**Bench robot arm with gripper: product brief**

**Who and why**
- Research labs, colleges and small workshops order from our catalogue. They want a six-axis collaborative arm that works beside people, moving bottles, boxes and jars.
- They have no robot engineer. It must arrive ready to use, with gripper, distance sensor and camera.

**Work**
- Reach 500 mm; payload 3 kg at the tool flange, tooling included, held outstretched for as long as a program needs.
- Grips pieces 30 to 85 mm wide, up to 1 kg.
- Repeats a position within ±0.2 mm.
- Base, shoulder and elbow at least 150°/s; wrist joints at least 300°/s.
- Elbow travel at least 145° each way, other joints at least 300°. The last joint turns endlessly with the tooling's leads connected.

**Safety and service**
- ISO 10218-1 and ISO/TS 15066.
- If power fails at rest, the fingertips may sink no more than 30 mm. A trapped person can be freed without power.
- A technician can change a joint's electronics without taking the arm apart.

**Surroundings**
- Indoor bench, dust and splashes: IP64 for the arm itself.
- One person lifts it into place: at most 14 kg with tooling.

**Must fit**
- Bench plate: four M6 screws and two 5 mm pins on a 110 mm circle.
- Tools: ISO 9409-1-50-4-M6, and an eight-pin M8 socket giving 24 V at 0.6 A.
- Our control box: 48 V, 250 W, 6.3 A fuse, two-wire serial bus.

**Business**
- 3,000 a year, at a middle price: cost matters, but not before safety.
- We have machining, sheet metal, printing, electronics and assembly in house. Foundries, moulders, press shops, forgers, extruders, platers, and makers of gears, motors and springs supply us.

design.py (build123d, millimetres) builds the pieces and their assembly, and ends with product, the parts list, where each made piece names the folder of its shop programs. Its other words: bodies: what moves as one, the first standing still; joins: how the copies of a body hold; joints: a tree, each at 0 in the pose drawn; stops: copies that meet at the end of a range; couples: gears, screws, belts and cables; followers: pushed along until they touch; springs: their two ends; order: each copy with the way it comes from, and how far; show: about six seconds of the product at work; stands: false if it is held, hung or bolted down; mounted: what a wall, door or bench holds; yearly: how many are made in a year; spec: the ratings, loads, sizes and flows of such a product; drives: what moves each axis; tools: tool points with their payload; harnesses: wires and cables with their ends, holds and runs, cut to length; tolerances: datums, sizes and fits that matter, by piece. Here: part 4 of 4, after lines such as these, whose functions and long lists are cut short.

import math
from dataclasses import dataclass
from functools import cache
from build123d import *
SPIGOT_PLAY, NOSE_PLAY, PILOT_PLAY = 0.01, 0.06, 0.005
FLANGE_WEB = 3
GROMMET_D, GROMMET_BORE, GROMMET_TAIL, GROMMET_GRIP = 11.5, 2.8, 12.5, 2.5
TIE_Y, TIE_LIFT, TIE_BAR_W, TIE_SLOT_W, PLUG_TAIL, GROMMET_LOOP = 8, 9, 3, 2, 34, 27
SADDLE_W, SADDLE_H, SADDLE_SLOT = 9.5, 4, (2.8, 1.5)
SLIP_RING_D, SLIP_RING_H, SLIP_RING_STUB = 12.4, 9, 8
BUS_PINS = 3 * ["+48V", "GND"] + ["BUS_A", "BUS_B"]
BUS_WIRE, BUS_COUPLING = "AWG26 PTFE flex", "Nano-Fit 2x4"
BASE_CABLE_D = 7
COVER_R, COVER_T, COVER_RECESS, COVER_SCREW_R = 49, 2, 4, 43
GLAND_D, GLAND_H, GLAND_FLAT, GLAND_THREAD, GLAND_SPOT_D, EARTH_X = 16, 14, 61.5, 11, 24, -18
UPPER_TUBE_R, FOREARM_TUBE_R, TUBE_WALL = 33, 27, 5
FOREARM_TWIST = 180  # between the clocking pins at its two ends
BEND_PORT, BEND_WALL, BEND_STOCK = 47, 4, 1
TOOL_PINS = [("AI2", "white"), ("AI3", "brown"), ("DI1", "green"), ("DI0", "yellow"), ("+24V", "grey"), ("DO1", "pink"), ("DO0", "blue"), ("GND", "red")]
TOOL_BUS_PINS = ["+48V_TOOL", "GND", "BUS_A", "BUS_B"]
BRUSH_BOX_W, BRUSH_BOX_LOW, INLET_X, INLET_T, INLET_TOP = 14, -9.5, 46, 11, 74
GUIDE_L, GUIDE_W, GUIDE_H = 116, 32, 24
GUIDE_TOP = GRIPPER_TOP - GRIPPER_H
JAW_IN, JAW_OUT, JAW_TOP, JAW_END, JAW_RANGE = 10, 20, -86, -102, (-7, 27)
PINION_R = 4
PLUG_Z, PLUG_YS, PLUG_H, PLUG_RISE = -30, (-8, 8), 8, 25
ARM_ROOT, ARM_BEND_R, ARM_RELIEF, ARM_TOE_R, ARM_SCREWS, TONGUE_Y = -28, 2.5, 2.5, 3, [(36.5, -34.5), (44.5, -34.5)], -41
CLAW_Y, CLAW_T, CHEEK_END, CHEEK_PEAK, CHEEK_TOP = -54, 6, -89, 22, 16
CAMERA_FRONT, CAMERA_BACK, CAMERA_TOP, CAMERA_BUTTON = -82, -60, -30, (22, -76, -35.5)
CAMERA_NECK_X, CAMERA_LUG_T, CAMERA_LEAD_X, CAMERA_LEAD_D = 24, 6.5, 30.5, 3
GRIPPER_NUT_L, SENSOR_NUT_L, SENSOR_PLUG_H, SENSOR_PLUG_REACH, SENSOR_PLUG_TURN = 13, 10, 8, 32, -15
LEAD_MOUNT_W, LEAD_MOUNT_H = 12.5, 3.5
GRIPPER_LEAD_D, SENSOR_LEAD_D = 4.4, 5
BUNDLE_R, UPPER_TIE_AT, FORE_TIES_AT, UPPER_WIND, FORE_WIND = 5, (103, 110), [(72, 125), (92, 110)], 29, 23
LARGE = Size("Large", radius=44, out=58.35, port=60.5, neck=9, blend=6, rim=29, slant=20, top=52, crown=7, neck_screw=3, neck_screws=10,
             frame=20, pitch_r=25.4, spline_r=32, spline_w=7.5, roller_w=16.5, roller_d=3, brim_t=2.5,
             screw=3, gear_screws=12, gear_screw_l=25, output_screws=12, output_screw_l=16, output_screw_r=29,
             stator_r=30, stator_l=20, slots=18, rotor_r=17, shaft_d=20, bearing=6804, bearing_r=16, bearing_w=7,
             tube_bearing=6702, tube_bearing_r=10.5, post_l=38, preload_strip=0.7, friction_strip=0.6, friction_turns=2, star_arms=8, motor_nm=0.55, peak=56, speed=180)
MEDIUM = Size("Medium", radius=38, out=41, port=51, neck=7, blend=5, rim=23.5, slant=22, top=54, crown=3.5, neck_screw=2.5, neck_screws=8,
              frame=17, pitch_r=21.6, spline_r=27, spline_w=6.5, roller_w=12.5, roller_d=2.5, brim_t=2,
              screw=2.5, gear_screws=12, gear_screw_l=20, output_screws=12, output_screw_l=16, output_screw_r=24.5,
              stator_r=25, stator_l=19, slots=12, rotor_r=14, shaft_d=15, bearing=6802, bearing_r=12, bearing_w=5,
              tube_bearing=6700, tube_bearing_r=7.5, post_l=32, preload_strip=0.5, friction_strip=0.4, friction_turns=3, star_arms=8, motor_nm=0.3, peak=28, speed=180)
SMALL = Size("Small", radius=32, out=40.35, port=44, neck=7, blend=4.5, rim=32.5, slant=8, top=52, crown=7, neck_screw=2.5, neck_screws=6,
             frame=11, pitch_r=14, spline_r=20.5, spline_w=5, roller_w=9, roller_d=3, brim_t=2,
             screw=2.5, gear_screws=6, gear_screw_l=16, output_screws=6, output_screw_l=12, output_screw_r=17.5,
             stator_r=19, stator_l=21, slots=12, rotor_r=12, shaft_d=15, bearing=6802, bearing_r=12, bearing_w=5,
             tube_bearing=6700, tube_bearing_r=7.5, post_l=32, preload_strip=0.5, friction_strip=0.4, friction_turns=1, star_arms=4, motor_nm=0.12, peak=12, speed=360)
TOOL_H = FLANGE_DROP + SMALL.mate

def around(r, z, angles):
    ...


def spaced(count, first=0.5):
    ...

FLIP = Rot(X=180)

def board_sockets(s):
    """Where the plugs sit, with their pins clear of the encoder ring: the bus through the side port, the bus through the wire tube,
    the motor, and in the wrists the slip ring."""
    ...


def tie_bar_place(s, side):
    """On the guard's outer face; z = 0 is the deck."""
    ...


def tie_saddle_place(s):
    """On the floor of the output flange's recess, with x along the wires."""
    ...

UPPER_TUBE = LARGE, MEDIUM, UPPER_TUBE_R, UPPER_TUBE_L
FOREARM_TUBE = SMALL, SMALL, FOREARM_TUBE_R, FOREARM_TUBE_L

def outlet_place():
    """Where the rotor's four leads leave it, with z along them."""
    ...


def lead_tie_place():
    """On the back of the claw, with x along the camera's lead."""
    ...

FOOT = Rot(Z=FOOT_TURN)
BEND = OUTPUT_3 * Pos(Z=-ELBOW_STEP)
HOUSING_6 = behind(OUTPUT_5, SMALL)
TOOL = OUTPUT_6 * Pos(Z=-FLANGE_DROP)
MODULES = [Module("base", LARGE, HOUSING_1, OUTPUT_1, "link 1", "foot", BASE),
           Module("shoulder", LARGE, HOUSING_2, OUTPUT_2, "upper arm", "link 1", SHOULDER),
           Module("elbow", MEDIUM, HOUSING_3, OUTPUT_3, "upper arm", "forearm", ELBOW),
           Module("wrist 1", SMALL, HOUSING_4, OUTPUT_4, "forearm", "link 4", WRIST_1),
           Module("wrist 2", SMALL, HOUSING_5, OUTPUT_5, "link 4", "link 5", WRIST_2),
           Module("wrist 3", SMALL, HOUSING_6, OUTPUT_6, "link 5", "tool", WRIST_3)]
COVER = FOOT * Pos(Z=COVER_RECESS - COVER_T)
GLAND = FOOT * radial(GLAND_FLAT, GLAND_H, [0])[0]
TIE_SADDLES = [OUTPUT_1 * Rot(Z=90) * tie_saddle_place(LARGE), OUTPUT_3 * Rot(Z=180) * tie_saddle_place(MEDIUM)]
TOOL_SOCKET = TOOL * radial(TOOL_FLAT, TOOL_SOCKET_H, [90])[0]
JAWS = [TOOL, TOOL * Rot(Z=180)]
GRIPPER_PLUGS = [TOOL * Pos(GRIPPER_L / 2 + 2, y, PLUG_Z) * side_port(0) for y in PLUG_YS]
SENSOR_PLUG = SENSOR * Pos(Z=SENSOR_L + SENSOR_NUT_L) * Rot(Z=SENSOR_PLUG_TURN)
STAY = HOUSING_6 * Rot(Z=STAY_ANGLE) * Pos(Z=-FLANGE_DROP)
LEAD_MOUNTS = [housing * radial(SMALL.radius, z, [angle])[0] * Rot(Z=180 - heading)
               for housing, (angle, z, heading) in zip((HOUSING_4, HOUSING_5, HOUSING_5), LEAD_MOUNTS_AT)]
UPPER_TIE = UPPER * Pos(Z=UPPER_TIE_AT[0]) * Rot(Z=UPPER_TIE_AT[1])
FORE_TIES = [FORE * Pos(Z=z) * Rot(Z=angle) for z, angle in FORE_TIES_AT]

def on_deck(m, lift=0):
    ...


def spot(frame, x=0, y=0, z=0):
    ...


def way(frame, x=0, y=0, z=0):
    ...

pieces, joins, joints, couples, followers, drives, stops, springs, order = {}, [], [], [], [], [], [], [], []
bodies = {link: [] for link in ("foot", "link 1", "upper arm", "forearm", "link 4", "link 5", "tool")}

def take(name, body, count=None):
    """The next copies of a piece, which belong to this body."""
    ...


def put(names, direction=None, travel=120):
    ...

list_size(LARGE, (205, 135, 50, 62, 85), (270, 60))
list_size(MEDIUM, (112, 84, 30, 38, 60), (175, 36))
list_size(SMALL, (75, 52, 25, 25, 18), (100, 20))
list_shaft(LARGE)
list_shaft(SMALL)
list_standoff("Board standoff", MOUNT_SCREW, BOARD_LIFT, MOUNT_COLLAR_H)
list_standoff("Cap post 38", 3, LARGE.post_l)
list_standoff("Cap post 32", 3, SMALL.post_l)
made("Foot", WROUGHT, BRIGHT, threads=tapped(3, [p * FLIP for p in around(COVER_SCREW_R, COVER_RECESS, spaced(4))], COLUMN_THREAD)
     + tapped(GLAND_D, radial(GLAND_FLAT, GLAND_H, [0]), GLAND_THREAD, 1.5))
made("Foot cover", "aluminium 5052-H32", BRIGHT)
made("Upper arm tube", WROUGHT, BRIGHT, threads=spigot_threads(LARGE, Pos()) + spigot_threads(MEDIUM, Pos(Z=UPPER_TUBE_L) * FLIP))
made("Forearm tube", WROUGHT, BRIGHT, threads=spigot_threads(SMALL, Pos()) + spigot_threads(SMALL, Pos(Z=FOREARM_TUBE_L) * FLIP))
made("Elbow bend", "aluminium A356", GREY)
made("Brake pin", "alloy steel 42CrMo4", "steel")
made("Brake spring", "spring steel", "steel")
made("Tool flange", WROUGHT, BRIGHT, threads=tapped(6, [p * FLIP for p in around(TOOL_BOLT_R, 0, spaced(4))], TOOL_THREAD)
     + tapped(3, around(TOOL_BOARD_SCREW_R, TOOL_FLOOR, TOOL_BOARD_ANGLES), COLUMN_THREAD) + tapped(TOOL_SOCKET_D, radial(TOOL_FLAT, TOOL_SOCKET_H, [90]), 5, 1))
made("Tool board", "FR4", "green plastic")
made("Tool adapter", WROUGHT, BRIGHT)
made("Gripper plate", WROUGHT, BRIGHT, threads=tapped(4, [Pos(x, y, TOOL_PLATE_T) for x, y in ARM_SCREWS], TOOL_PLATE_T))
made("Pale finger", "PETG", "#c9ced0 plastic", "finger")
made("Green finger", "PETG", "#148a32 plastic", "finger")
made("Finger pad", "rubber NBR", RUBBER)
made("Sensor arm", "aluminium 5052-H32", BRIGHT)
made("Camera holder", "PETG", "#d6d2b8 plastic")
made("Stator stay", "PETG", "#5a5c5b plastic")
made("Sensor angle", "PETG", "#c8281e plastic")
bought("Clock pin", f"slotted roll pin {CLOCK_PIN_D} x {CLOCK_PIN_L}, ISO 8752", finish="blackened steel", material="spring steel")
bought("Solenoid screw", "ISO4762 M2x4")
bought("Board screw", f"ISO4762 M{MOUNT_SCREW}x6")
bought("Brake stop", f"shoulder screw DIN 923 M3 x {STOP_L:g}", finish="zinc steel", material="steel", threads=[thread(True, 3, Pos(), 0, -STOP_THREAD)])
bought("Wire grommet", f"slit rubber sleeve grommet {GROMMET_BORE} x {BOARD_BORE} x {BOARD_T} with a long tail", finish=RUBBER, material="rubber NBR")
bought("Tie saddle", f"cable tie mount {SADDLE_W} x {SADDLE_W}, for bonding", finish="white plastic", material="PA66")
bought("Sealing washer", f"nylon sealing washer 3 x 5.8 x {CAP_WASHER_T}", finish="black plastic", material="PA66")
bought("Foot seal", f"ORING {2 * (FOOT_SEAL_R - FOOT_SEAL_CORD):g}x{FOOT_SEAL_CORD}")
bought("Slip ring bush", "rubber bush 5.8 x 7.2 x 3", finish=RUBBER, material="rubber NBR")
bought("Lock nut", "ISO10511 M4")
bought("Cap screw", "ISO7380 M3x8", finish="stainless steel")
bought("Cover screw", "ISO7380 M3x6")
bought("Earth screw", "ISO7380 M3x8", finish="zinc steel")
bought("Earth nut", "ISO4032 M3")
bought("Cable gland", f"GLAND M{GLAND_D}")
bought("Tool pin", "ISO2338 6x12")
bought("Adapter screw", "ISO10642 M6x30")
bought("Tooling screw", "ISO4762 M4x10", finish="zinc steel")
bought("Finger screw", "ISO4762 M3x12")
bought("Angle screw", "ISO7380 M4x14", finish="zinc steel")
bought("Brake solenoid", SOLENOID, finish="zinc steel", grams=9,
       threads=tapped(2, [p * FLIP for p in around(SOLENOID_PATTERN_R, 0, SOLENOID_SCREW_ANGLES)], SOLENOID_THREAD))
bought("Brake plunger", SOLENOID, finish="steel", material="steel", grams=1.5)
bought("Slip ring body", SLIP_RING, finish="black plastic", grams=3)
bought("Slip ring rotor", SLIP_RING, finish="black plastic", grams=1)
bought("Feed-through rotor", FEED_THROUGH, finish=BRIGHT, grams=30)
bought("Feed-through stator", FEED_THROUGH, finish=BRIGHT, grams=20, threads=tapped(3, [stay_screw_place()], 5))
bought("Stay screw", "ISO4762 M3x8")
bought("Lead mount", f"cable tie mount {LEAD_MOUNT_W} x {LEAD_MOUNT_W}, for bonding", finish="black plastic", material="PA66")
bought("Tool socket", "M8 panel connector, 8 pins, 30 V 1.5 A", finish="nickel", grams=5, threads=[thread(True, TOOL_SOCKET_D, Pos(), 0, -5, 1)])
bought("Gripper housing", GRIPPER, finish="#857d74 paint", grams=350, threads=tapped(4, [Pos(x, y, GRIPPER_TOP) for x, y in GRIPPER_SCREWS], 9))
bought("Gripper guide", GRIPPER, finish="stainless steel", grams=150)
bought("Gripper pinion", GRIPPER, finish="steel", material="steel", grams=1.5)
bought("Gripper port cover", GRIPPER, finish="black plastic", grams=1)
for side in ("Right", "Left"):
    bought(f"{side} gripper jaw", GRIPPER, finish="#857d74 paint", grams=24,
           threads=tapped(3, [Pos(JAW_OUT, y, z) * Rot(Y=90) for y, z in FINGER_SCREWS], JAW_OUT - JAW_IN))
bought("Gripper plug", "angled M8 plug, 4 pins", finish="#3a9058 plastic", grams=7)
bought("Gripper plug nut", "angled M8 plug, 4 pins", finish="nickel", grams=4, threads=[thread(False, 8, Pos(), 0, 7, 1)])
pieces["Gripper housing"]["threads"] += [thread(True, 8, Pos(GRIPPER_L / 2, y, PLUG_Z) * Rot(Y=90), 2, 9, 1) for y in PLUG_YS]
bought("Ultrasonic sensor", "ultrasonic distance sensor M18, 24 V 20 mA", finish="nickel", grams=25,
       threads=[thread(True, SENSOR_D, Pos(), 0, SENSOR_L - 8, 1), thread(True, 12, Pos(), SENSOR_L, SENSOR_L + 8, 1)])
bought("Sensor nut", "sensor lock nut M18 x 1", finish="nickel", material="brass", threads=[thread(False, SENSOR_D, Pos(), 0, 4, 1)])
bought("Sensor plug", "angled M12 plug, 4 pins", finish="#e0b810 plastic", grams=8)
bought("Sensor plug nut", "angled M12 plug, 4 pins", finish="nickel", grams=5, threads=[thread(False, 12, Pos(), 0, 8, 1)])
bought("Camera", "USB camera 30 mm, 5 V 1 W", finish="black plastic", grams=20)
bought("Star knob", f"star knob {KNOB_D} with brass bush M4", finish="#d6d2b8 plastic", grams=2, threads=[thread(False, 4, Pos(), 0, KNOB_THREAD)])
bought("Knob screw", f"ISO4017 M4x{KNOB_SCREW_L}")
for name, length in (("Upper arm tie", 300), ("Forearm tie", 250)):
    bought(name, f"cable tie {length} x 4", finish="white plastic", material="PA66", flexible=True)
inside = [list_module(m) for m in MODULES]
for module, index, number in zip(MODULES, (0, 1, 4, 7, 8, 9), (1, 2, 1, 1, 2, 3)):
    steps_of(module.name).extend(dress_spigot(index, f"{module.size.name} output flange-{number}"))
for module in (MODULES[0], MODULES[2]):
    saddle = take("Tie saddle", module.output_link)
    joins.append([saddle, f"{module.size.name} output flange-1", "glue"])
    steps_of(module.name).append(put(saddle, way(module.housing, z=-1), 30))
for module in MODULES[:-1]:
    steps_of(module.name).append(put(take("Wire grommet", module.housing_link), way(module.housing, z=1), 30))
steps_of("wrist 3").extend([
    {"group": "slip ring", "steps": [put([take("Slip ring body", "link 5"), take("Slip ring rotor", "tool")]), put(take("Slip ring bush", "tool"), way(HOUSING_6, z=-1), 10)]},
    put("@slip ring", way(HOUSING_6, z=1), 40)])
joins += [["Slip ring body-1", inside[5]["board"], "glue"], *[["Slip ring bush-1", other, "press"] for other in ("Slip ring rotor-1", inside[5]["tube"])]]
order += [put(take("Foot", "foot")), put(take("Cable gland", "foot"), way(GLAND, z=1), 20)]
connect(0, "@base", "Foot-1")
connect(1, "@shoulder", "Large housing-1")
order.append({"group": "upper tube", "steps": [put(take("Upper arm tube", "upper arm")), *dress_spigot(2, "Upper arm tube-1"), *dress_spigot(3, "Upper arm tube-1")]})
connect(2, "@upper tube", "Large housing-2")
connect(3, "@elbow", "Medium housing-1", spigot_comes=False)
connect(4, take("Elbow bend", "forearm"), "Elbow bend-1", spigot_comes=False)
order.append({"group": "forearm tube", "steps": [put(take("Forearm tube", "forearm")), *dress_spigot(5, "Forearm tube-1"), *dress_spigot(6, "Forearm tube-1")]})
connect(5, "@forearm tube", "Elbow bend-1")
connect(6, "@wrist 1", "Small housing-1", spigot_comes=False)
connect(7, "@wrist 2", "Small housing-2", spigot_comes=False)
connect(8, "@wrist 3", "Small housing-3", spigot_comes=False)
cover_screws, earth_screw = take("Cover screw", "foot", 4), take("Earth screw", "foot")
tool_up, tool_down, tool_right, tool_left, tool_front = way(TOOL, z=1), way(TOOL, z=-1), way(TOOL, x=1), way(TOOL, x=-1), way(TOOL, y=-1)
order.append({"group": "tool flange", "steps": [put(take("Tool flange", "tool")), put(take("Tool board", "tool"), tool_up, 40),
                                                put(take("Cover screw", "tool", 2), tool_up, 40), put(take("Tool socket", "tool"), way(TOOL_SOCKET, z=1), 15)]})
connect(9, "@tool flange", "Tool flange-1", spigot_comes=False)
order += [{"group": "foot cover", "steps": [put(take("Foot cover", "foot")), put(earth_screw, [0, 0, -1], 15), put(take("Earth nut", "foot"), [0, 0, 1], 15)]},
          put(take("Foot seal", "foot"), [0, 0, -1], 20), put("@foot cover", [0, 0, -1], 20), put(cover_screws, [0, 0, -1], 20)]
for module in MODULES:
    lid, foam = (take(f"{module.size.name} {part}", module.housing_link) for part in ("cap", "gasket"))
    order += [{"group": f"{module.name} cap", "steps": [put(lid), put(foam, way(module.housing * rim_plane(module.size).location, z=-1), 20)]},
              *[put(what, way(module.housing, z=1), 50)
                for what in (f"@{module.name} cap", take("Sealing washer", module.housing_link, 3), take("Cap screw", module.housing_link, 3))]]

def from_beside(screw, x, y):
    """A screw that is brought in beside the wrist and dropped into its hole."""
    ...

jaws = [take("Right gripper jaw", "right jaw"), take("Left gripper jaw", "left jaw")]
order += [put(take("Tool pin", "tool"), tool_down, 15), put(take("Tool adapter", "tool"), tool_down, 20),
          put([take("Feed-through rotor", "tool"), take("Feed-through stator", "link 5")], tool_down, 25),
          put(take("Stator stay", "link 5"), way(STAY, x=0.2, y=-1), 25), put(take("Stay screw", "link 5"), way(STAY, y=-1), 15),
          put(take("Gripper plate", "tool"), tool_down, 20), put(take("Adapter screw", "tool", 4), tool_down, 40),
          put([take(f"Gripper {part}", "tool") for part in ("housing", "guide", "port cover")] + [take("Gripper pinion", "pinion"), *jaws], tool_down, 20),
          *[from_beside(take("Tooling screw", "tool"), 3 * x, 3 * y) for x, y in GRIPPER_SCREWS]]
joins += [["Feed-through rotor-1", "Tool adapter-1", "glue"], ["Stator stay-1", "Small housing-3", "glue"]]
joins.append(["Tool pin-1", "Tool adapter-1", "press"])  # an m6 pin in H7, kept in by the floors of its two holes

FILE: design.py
for place, jaw, body, colour in zip(JAWS, jaws, ("right jaw", "left jaw"), ("Pale", "Green")):
    finger, pad = take(f"{colour} finger", body), take("Finger pad", body)
    joins.append([pad, finger, "glue"])
    joints.append({"name": body, "type": "slide", "on": "tool", "moves": body, "at": spot(place, 0, -GUIDE_W / 2, GUIDE_TOP - GUIDE_H / 2),
                   "axis": way(place, x=1), "range": list(JAW_RANGE)})
    couples.append({"follows": body, "drive": "gripper", "ratio": math.radians(PINION_R), "between": [jaw, "Gripper pinion-1"], "unit": True})
    order += [put(finger, way(place, x=1), 30), put(take("Finger screw", body, 2), way(place, x=1), 20), put(pad, way(place, x=-1), 10),
              put([take("Gripper plug nut", "tool"), take("Gripper plug", "tool")], tool_right, 20)]
shut, opened = (math.trunc(math.degrees(end / PINION_R)) for end in JAW_RANGE)
joints.append({"name": "gripper", "type": "hinge", "on": "tool", "moves": "pinion", "at": spot(TOOL, z=GUIDE_TOP - 5), "axis": tool_up, "range": [shut, opened]})
drives.append({"joint": "gripper", "by": ["Gripper housing-1", "Gripper pinion-1"], "rated": 0.2, "peak": 0.2, "speed": 2860})  # 50 N on both jaws together
order += [{"group": "sensors", "steps": [
    {"group": "camera", "steps": [put(take("Camera holder", "tool")), put(take("Camera", "tool"), tool_left, 45),
                                  put(take("Star knob", "tool"), tool_right, 20), put(take("Knob screw", "tool"), way(TOOL, y=1), 20)]},
    put(take("Sensor arm", "tool")), put("@camera", tool_right, 40),
    put(take("Sensor angle", "tool"), tool_right, 20), put(take("Angle screw", "tool", 4), tool_right, 20), put(take("Lock nut", "tool", 4), tool_left, 15),
    {"group": "distance sensor", "steps": [put(take("Ultrasonic sensor", "tool")), put(take("Sensor nut", "tool"), tool_down, 30)]},
    put("@distance sensor", tool_up, 60), put(take("Sensor nut", "tool"), tool_down, 20)]},
    put("@sensors", tool_front, 30), *[from_beside(screw, 80, 0) for screw in take("Tooling screw", "tool", len(ARM_SCREWS))],
    put([take("Sensor plug nut", "tool"), take("Sensor plug", "tool")], tool_up, 15)]
for tie, tube in [(take("Upper arm tie", "upper arm"), "Upper arm tube-1"), *[(name, "Forearm tube-1") for name in take("Forearm tie", "forearm", 2)]]:
    joins.append([tie, tube, "tie"])
    order.append({"put": [tie], "in_place": "tied"})
for place, body, wrist in zip(LEAD_MOUNTS, ("forearm", "link 4", "link 4"), (1, 2, 2)):
    mount = take("Lead mount", body)
    joins.append([mount, f"Small housing-{wrist}", "glue"])
    order.append(put(mount, way(place, z=1), 15))


def plug(k, ref, **more):
    return {"board": inside[k]["board"], "ref": ref, **more}


def past_the_board(m, ref):
    """Up between the board's flat and the barrel, and over to a socket."""
    s, (x, y) = m.size, board_sockets(m.size)[ref]
    return [spot(m.housing, s.board_flat + 4, y, s.board_top), spot(m.housing, (x + s.board_flat + 4) / 2, y, s.top - 6.5)]


def guard_tie(k, side):
    m = MODULES[k]
    return {"tie": inside[k]["guard"], "at": spot(on_deck(m) * tie_bar_place(m.size, side), 1.9), "along": way(m.housing, z=1)}


def up_the_tube(k):
    """The end of a link that twists: its plug, its hold, and its way from the wire bush through the wire tube and the grommet to J2. It is part of its
    module: threaded through the open, straight tube on the bench, given its J2 housing there, and tested whole."""
    m, s = MODULES[k], MODULES[k].size
    tip = s.board_top + GROMMET_TAIL
    hold = {"by": f"Wire grommet-{k + 1}", "at": spot(m.housing, z=tip - GROMMET_GRIP / 2), "along": way(m.housing, z=1)}
    return (plug(k, "J2", fitted_in_place=True, keyed="J1 and J2 are wired alike"), hold, [spot(m.housing, z=s.mate - s.spigot_l)],
            [GROMMET_LOOP, spot(m.housing, board_sockets(s)["J2"][0] / 2, 0, tip + 4)])


def from_the_port(k, after):
    """The end of a link whose finished plug is handed through the side port and up past the board's flat. Its tie, closed beforehand, is pushed down
    over the guard's bar. The modules part at this plug, J1."""
    m, s = MODULES[k], MODULES[k].size
    return (plug(k, "J1", after=after), guard_tie(k, 1), [spot(m.housing, s.board_flat + 5, TIE_Y - 1, s.deck + 1)],
            [PLUG_TAIL, *past_the_board(m, "J1")])


def coupling(place, side, body, mates, after, kind=BUS_COUPLING):
    """One half of an inline plug pair that lies along the x axis of its place."""
    return {"by": kind, "at": spot(place), "out": way(place, x=side), "row": way(place, y=1), "body": body, "mates": mates, "after": after}


def from_the_saddle(number, m, end, tail):
    """The end of a link that swings round from the wire bush to a tie on its own output flange, and goes on from there to an inline plug."""
    place, depth = TIE_SADDLES[number - 1], m.size.spline_end - FLANGE_WEB - m.size.mate + m.size.spigot_l
    hold = {"tie": f"Tie saddle-{number}", "at": spot(place, z=SADDLE_H + 1.6), "along": way(place, x=1)}
    return end, hold, [spot(place, -8, -tie_saddle_place(m.size).position.X, depth + 10), spot(place, -14, -7, depth)], tail


def bus(first, second, pins, wire, amps):
    """The supply's wires lie loose beside each other and share the current; A and B are one pair with a lay of 15 mm."""
    share = round(amps / pins.count("GND"), 2)
    kinds = {"GND": (f"{wire} black", share), "BUS_A": (f"{wire} twisted pair white", 0.05), "BUS_B": (f"{wire} twisted pair blue", 0.05)}
    return [[net, f"{first}.{pin}", f"{second}.{pin}", *kinds.get(net, (f"{wire} red", share))] for pin, net in enumerate(pins, 1)]


def bus_link(name, after, source, sink, length, amps, **cover):
    (start, first, leaving, start_tail), (end, second, arriving, end_tail) = source, sink
    return {"name": name, "after": after, "ends": {"from": start, "to": end}, "holds": {"first": first, "second": second},
            "runs": [["first", *start_tail, "from"], {"via": ["first", length, *leaving[::-1], *arriving, "second"], **cover},
                     ["second", *end_tail, "to"]],
            "wires": bus("from", "to", BUS_PINS, BUS_WIRE, amps)}


def motor_leads(k):
    m, s = MODULES[k], MODULES[k].size
    wire, amps, below, above = {LARGE: ("AWG20 PTFE", 5, 25, 44), MEDIUM: ("AWG22 PTFE", 2.5, 24, 35), SMALL: ("AWG24 PTFE", 1.7, 24, 35)}[s]
    coils = {"on": inside[k]["stator"], "by": "lead", "at": spot(m.housing, s.stator_r - 2.4, 0, s.stator_top + 2), "out": way(m.housing, x=1),
             "row": way(m.housing, y=1), "pitch": 2}
    return {"name": f"{m.name} motor".capitalize(), "after": f"@{m.name} board", "ends": {"motor": coils, "drive": plug(k, "J3", fitted_in_place=True)},
            "holds": {"tie": guard_tie(k, -1)},
            "runs": [["motor", below, spot(m.housing, s.guard_r + 3, -4, s.deck - 1), "tie", above, *past_the_board(m, "J3"), "drive"]],
            "wires": [[net, f"motor.{pin}", f"drive.{pin}", f"{wire} {colour}", amps] for pin, (net, colour) in enumerate(zip("UVW", ("brown", "orange", "grey")), 1)]}


def by_the_tool(*points):
    return [spot(TOOL, *point) for point in points]


def in_the_ties(lift, aside):
    """The outside leads wind a little round each tube where they are tied to it."""
    ties = [("upper", "Upper arm tie-1", UPPER_TIE * FLIP, UPPER_TUBE_R, -UPPER_WIND),
            *[(f"fore {k}", f"Forearm tie-{k}", place, FOREARM_TUBE_R, FORE_WIND) for k, place in enumerate(FORE_TIES, 1)]]
    return {name: {"by": tie, "at": spot(place, r + lift, aside), "along": way(place * Rot(X=wind), z=-1)} for name, tie, place, r, wind in ties}


# Supply: 48 V from the control box through its 6.3 A fuse. The controller shares it out, 5.2 A at the most even in bursts,
# so that not all axes have full torque at full speed together. On the stop button it slows the arm under power and then opens its two
# contactors; its braking resistor stays on the arm's side of these, and holds the rail under 52 V.
# 48 V and an RS-485 pair run from board to board, through each hollow shaft (J2) and each side port (J1). Every link has three wires and
# three 3 A contacts a pole, good for 7.9 A in the bundle, which the box's fuse protects; slip ring and tool hang behind a 0.75 A fuse of their own (J5).
# Each drive board makes 5 V and 3.3 V for its two encoder chips and two processors, and 12 V for its gate drivers. Three half bridges, each with
# a shunt and a two-way amplifier, feed the motor (J3). The brake solenoid (J4) has two switches in series, one for each processor.
# Either processor alone turns the bridges off and drops the brake: under 42 V, over 55 V, or 10 ms after the box's last permit on the bus.
# The tool board makes 5 V and 3.3 V for itself and, apart from these, 0, 12 or 24 V at 0.6 A for the tool socket, with two outputs and four inputs.
# Gripper (24 V, 0.5 A, and network), distance sensor (24 V, 20 mA) and camera (USB, 5 V) have leads of their own, tied on outside.
# A loop each gives them the two turns of wrists 1 and 2, and they cross the endless wrist 3 through the feed-through's 14 rings:
# two for the gripper's supply, four for its network, four for USB, three for the sensor and one for the screens.
OUTSIDE_LEADS = {"supply": ("black PUR robot cable", GRIPPER_LEAD_D, 0.5), "network": ("black PUR robot cable", GRIPPER_LEAD_D, 0.05),
                 "camera": ("black USB robot cable", CAMERA_LEAD_D, 0.2), "sensor": ("yellow PUR robot cable", SENSOR_LEAD_D, 0.02)}
base, shoulder, elbow, wrist_1, wrist_2, wrist_3 = MODULES
slip_ring, between_ties = HOUSING_6 * Pos(Z=SMALL.board_top), 21.8
foot_coupling, bend_coupling = FOOT * Pos(-5, 0, 22), BEND * Pos(BEND_PORT, 0, -12)
sensor_coupling, sensor_ties = Pos(4, 26, 381) * Rot(Z=22) * Rot(Y=10), in_the_ties(1.9, 6.7)
wrist_plug, wrist_tie, wrist_way, wrist_tail = from_the_port(3, "@wrist 1")
base_wires = [*bus("strip", "to", BUS_PINS, "0.25 mm2 PTFE flex", 5.2), ["PE", "strip.9", "earth.1", "0.75 mm2 PTFE flex green-yellow", 0],
              ["PE", "strip.10", "drain.1", "0.25 mm2 PTFE flex grey", 0]]
harnesses = [
    # A and B are a twisted pair in a foil screen of their own, whose drain wire is earthed in the foot and in the box. It is made up with its gland on;
    # plug and ring terminals pass the foot's M16 hole, so that it is changed with only the cover off. The first half metre of its 6 m
    {"name": "Base cable", "after": "Cable gland-1",
     "ends": {"box": {"by": "open", "at": [230, 520, 3.6], "out": [-0.6, -0.8, 0]},
              "strip": {"by": "strip", "at": spot(GLAND, z=-27), "along": way(GLAND, z=-1)},
              **{name: {"on": "Earth nut-1", "by": "ring M3", "at": spot(COVER, EARTH_X, 0, COVER_T), "out": way(COVER, 0.6, side), "row": [0, 0, 1]}
                 for name, side in (("earth", -0.8), ("drain", 0.8))},
              "to": coupling(foot_coupling, 1, "foot", "Base bus.from", "@base") | {"fitted_in_place": True}},
     "holds": {"gland": {"by": "Cable gland-1", "at": spot(GLAND, z=12), "along": way(GLAND, z=1)}},
     "runs": [["box", 545, [100, 335, 3.6], [5, 205, 4], [-45, 125, 9], "gland", 39, "strip"], ["strip", 55, spot(FOOT, 12, -20, 10), "earth"],
              ["strip", 55, spot(FOOT, 12, 20, 10), "drain"], ["strip", 45, spot(FOOT, 18, 0, 28), "to"]],
     "cables": [{"kind": "6x0.25 + 1x0.75 + screened twisted pair 2x0.25 with drain, grey cable", "d": BASE_CABLE_D, "from": "box", "to": "strip",
                 "cores": [[net, str(pin), str(pin), wire.split()[-1] + " 0.75 mm2" * (net == "PE"), amps] for pin, (net, _, _, wire, amps) in enumerate(base_wires, 1)]}],
     "wires": base_wires},
    # Each link is tied untwisted with its joint at the controller's zero. From grommet to bell mouth 95 mm (wrists) or 108 mm (base, shoulder) lie on
    # the axis: a turn each way is 3800 or 3320 degrees a metre, of the 3950 that the wire bears, and the bow up to the tie takes its share besides.
    bus_link("Base bus", "Wire grommet-1",
             from_the_saddle(1, base, coupling(foot_coupling, -1, "foot", "Base cable.to", "@base"), [105, spot(FOOT, -26, 10, 55)]), up_the_tube(0), 160, 5.2),
    bus_link("Shoulder bus", "Wire grommet-2", from_the_port(0, "@shoulder"), up_the_tube(1), 145, 5.2),
    bus_link("Upper arm bus", "@upper tube", from_the_port(1, "@upper tube"), from_the_port(2, "@elbow"), 225, 5.2, cover="ties"),
    bus_link("Elbow bus", "Wire grommet-3", up_the_tube(2),
             from_the_saddle(2, elbow, coupling(bend_coupling, -1, "forearm", "Forearm bus.from", "Elbow bend-1"), [105, spot(BEND, 2, -18, 12)]), 145, 5.2),
    # With slack to draw the forearm 45 mm off the bend and part the coupling
    {"name": "Forearm bus", "after": "Elbow bend-1", "ends": {"from": coupling(bend_coupling, 1, "forearm", "Elbow bus.to", "Elbow bend-1"), "to": wrist_plug},
     "holds": {"tie": wrist_tie}, "runs": [["from", 190, *wrist_way, "tie", *wrist_tail, "to"]], "wires": bus("from", "to", BUS_PINS, BUS_WIRE, 5.2)},
    bus_link("Wrist 1 bus", "Wire grommet-4", up_the_tube(3), from_the_port(4, "@wrist 2"), 133, 3.6),
    bus_link("Wrist 2 bus", "Wire grommet-5", up_the_tube(4), from_the_port(5, "@wrist 3"), 133, 2),
    {"name": "Slip ring feed", "after": "@slip ring",
     "ends": {"from": plug(5, "J5"),
              "to": {"on": "Slip ring body-1", "by": "lead", "at": spot(slip_ring, z=SLIP_RING_H), "out": way(slip_ring, z=1), "row": way(slip_ring, x=1), "pitch": 1.2}},
     "runs": [["from", 22, "to"]], "wires": bus("from", "to", TOOL_BUS_PINS, BUS_WIRE, 0.4)},
    {"name": "Tool bus", "after": "@wrist 3",
     "ends": {"from": {"on": "Slip ring rotor-1", "by": "lead", "at": spot(slip_ring, z=-SLIP_RING_STUB), "out": way(slip_ring, z=-1), "row": tool_right, "pitch": 1.2},
              "to": {"board": "Tool board-1", "ref": "J1", "fitted_in_place": True}},
     "runs": [{"via": ["from", 140, spot(HOUSING_6, z=SMALL.tube_end), *[spot(TOOL * p) for p in around(15, TOOL_H - 12, (120, 180, 240))], "to"], "cover": "twisted"}],
     "wires": bus("from", "to", TOOL_BUS_PINS, BUS_WIRE, 0.4)},
    {"name": "Tool socket", "after": "Tool socket-1",
     "ends": {"board": {"board": "Tool board-1", "ref": "J2", "fitted_in_place": True},
              "socket": {"on": "Tool socket-1", "by": "lead", "at": spot(TOOL_SOCKET, z=-5), "out": way(TOOL_SOCKET, z=-1),
                         "pins": {str(pin): spot(TOOL_SOCKET * p) for pin, p in enumerate([*around(1.8, -5, spaced(7)), Pos(Z=-5)], 1)}}},
     "runs": [["board", 25, "socket"]],
     "wires": [[net, f"board.{pin}", f"socket.{pin}", f"AWG28 PTFE {colour}", 0.01 if net[1] == "I" else 0.6] for pin, (net, colour) in enumerate(TOOL_PINS, 1)]},
    *[motor_leads(k) for k in range(len(MODULES))],
    # The leads go on to their own supplies. Of the 2 m that lie loose for the turns of base and shoulder, only the fall to the bench is drawn
    {"name": "Tool leads",
     "ends": {"bench": {"by": "open", "at": [517, 483, 4.5], "out": [-0.6, 0.7, 0.4]},
              "coupling": coupling(sensor_coupling, -1, "upper arm", "Sensor extension.coupling", "Lead mount-3", "M12 4"),
              "stator": {"on": "Feed-through stator-1", "by": "mould", "at": spot(STAY, INLET_X, 0, INLET_TOP), "out": tool_up}},
     "holds": {"upper": in_the_ties(4.5, -1.4)["upper"], **{name: in_the_ties(BUNDLE_R, 0)[name] for name in ("fore 1", "fore 2")},
               **{f"mount {k}": {"tie": f"Lead mount-{k}", "at": spot(place, z=LEAD_MOUNT_H + BUNDLE_R + 0.3), "along": way(place, x=1)}
                  for k, place in enumerate(LEAD_MOUNTS, 1)}},
     "runs": [{"via": ["bench", 785, [345, 439, 53], [255, 307, 77], [127, 160, 180], "upper",
                       365, [75, -13, 323], [47, -10, 358], [9, -29, 345], [44, -94, 372], [57, -151, 385], "fore 1"], "cover": "white ties"},
              ["coupling", 300, [-33, -50, 378], [15, -126, 381], [44, -152, 410], "fore 1"],
              ["fore 1", between_ties, "fore 2", 76, [171, -230, 408], "mount 1"],
              {"via": ["mount 1", 420, [250, -251, 411], [296, -256, 419], [324, -237, 446], [323, -198, 471], [309, -155, 481], [273, -129, 480],
                       [233, -141, 465], [241, -171, 433], "mount 2", 85, [287, -228, 402], "mount 3",
                       495, [262, -143, 382], [238, -93, 406], [235, -84, 463], [260, -127, 497], [290, -180, 497], [316, -227, 467], [329, -255, 415], "stator"],
               "cover": "ties"}],  # the loops of wrists 1 and 2 stand on the side away from the tool
     "cables": [{"kind": kind, "d": d, "from": "coupling" if name == "sensor" else "bench", "to": "stator", "amps": amps}
                for name, (kind, d, amps) in OUTSIDE_LEADS.items()]},
    {"name": "Sensor extension",
     "ends": {"bench": {"by": "open", "at": [476, 488, 2.5], "out": [-0.83, 0.5, 0.24]},
              "coupling": coupling(sensor_coupling, 1, "upper arm", "Tool leads.coupling", "Lead mount-3", "M12 4")},
     "holds": {"upper": sensor_ties["upper"]},
     "runs": [["bench", 725, [309, 365, 38], [201, 220, 109], [164, 129, 217], "upper", 170, [80, 60, 366], [37, 47, 388], "coupling"]],
     "cables": [{"kind": "black PUR robot cable", "d": SENSOR_LEAD_D, "from": "bench", "to": "coupling", "amps": 0.02}]},
    # These turn with the tool. Sleeved together as far as their fork, they stay outside the stator's neck and low enough to pass under the wrists
    {"name": "Rotor leads",
     "ends": {"rotor": {"on": "Feed-through rotor-1", "by": "mould", "at": spot(TOOL * outlet_place()), "out": way(TOOL * outlet_place(), z=1)},
              **{name: {"on": "Gripper housing-1", "drawn": f"Gripper plug-{k}", "by": "M8 4", "at": spot(place, PLUG_RISE, 0, GRIPPER_NUT_L + PLUG_H),
                        "out": tool_up, "keyed": "marked sleeves"} for k, (name, place) in enumerate(zip(("supply", "network"), GRIPPER_PLUGS), 1)},
              "camera": {"on": "Camera-1", "by": "mould", "at": spot(TOOL, CAMERA_LEAD_X, CLAW_Y + CLAW_T + CAMERA_LUG_T / 2, CAMERA_TOP), "out": tool_up},
              "sensor": {"on": "Ultrasonic sensor-1", "drawn": "Sensor plug-1", "by": "M12 4",
                         "at": spot(SENSOR_PLUG, SENSOR_PLUG_REACH, 0, SENSOR_PLUG_H), "out": way(SENSOR_PLUG, x=1)}},
     "holds": {"fork": {"at": spot(TOOL, 58, -50, 40), "along": way(TOOL, 0.7, 0.7, -0.12)},
               "holder": {"tie": "Camera holder-1", "at": spot(TOOL * lead_tie_place(), y=CAMERA_LEAD_D / 2 + 0.2), "along": way(TOOL * lead_tie_place(), x=1)}},
     "runs": [{"via": ["rotor", 54, *by_the_tool((36, -60, 35)), "fork"], "cover": "sleeve"},
              ["fork", 75, *by_the_tool((79, -20, 22)), "supply"], ["fork", 91, *by_the_tool((84, -10, 25)), "network"],
              ["fork", 120, *by_the_tool((80, -22, 36), (86, -24, 22), (66, -42, 11)), "holder", 30, "camera"],
              ["fork", 265, *by_the_tool((88, -26, 35), (121, -24, 39), (149, -50, 48), (151, -92, 51), (120, -120, 34)), "sensor"]],
     "cables": [{"kind": kind, "d": d, "from": "rotor", "to": name, "amps": amps} for name, (kind, d, amps) in OUTSIDE_LEADS.items()]},
]


def spigot_fit(s, neck):
    """So close in its H7 socket that the radial screws draw the neck down on it, and the connection holds by friction."""
    return {"at": spot(neck, SPIGOT_PLAY - s.socket_r, 0, -s.neck / 2), "size": "h6"}


spigots = {**{f"{s.name} output flange": [(s, Pos(Z=s.mate))] for s in (LARGE, MEDIUM, SMALL)},
           **{name: [(lower, Pos()), (upper, Pos(Z=length) * Rot(Z=twist) * FLIP)]
              for name, (lower, upper, _, length), twist in (("Upper arm tube", UPPER_TUBE, 0), ("Forearm tube", FOREARM_TUBE, FOREARM_TWIST))}}

product = {
    "name": "Six-axis collaborative robot arm, 3 kg, with parallel gripper",
    "yearly": 3000,
    "pieces": pieces, "bodies": bodies, "joins": joins, "joints": joints, "couples": couples, "followers": followers, "drives": drives, "stops": stops, "springs": springs,
    "order": order, "harnesses": harnesses,
    "tolerances": {name: {"features": [spigot_fit(s, neck) for s, neck in ends]} for name, ends in spigots.items()},
    "tools": [{"on": "Tool flange-1", "at": spot(TOOL), "payload_kg": 3}],
    "stands": False, "mounted": ["Foot-1"],
    "show": [{"move": {"base": -25, "shoulder": 8, "elbow": 5, "wrist 1": -19, "wrist 2": 3, "wrist 3": -30, "gripper": opened}, "seconds": 1.2},
             {"move": {"shoulder": 12, "elbow": 18, "wrist 1": -36}, "seconds": 0.7},
             {"move": {"gripper": shut}, "seconds": 0.4},
             {"move": {"base": 10, "shoulder": -25, "elbow": 10, "wrist 1": -20, "wrist 2": 40, "wrist 3": 10}, "seconds": 1.3},
             {"move": {"base": 45, "shoulder": -8, "elbow": 48, "wrist 1": -46, "wrist 2": 3, "wrist 3": 45}, "seconds": 1.2},
             {"move": {"gripper": opened}, "seconds": 0.4},
             {"move": {**{m.name: 0 for m in MODULES}, "gripper": 0}, "seconds": 1.2}],
    "spec": {"grams": 11900, "volts": 48, "watts": 250, "ip": 64, "mates": [["Foot-1", "PCD 110"], ["Tool flange-1", "PCD 50"]]},
}
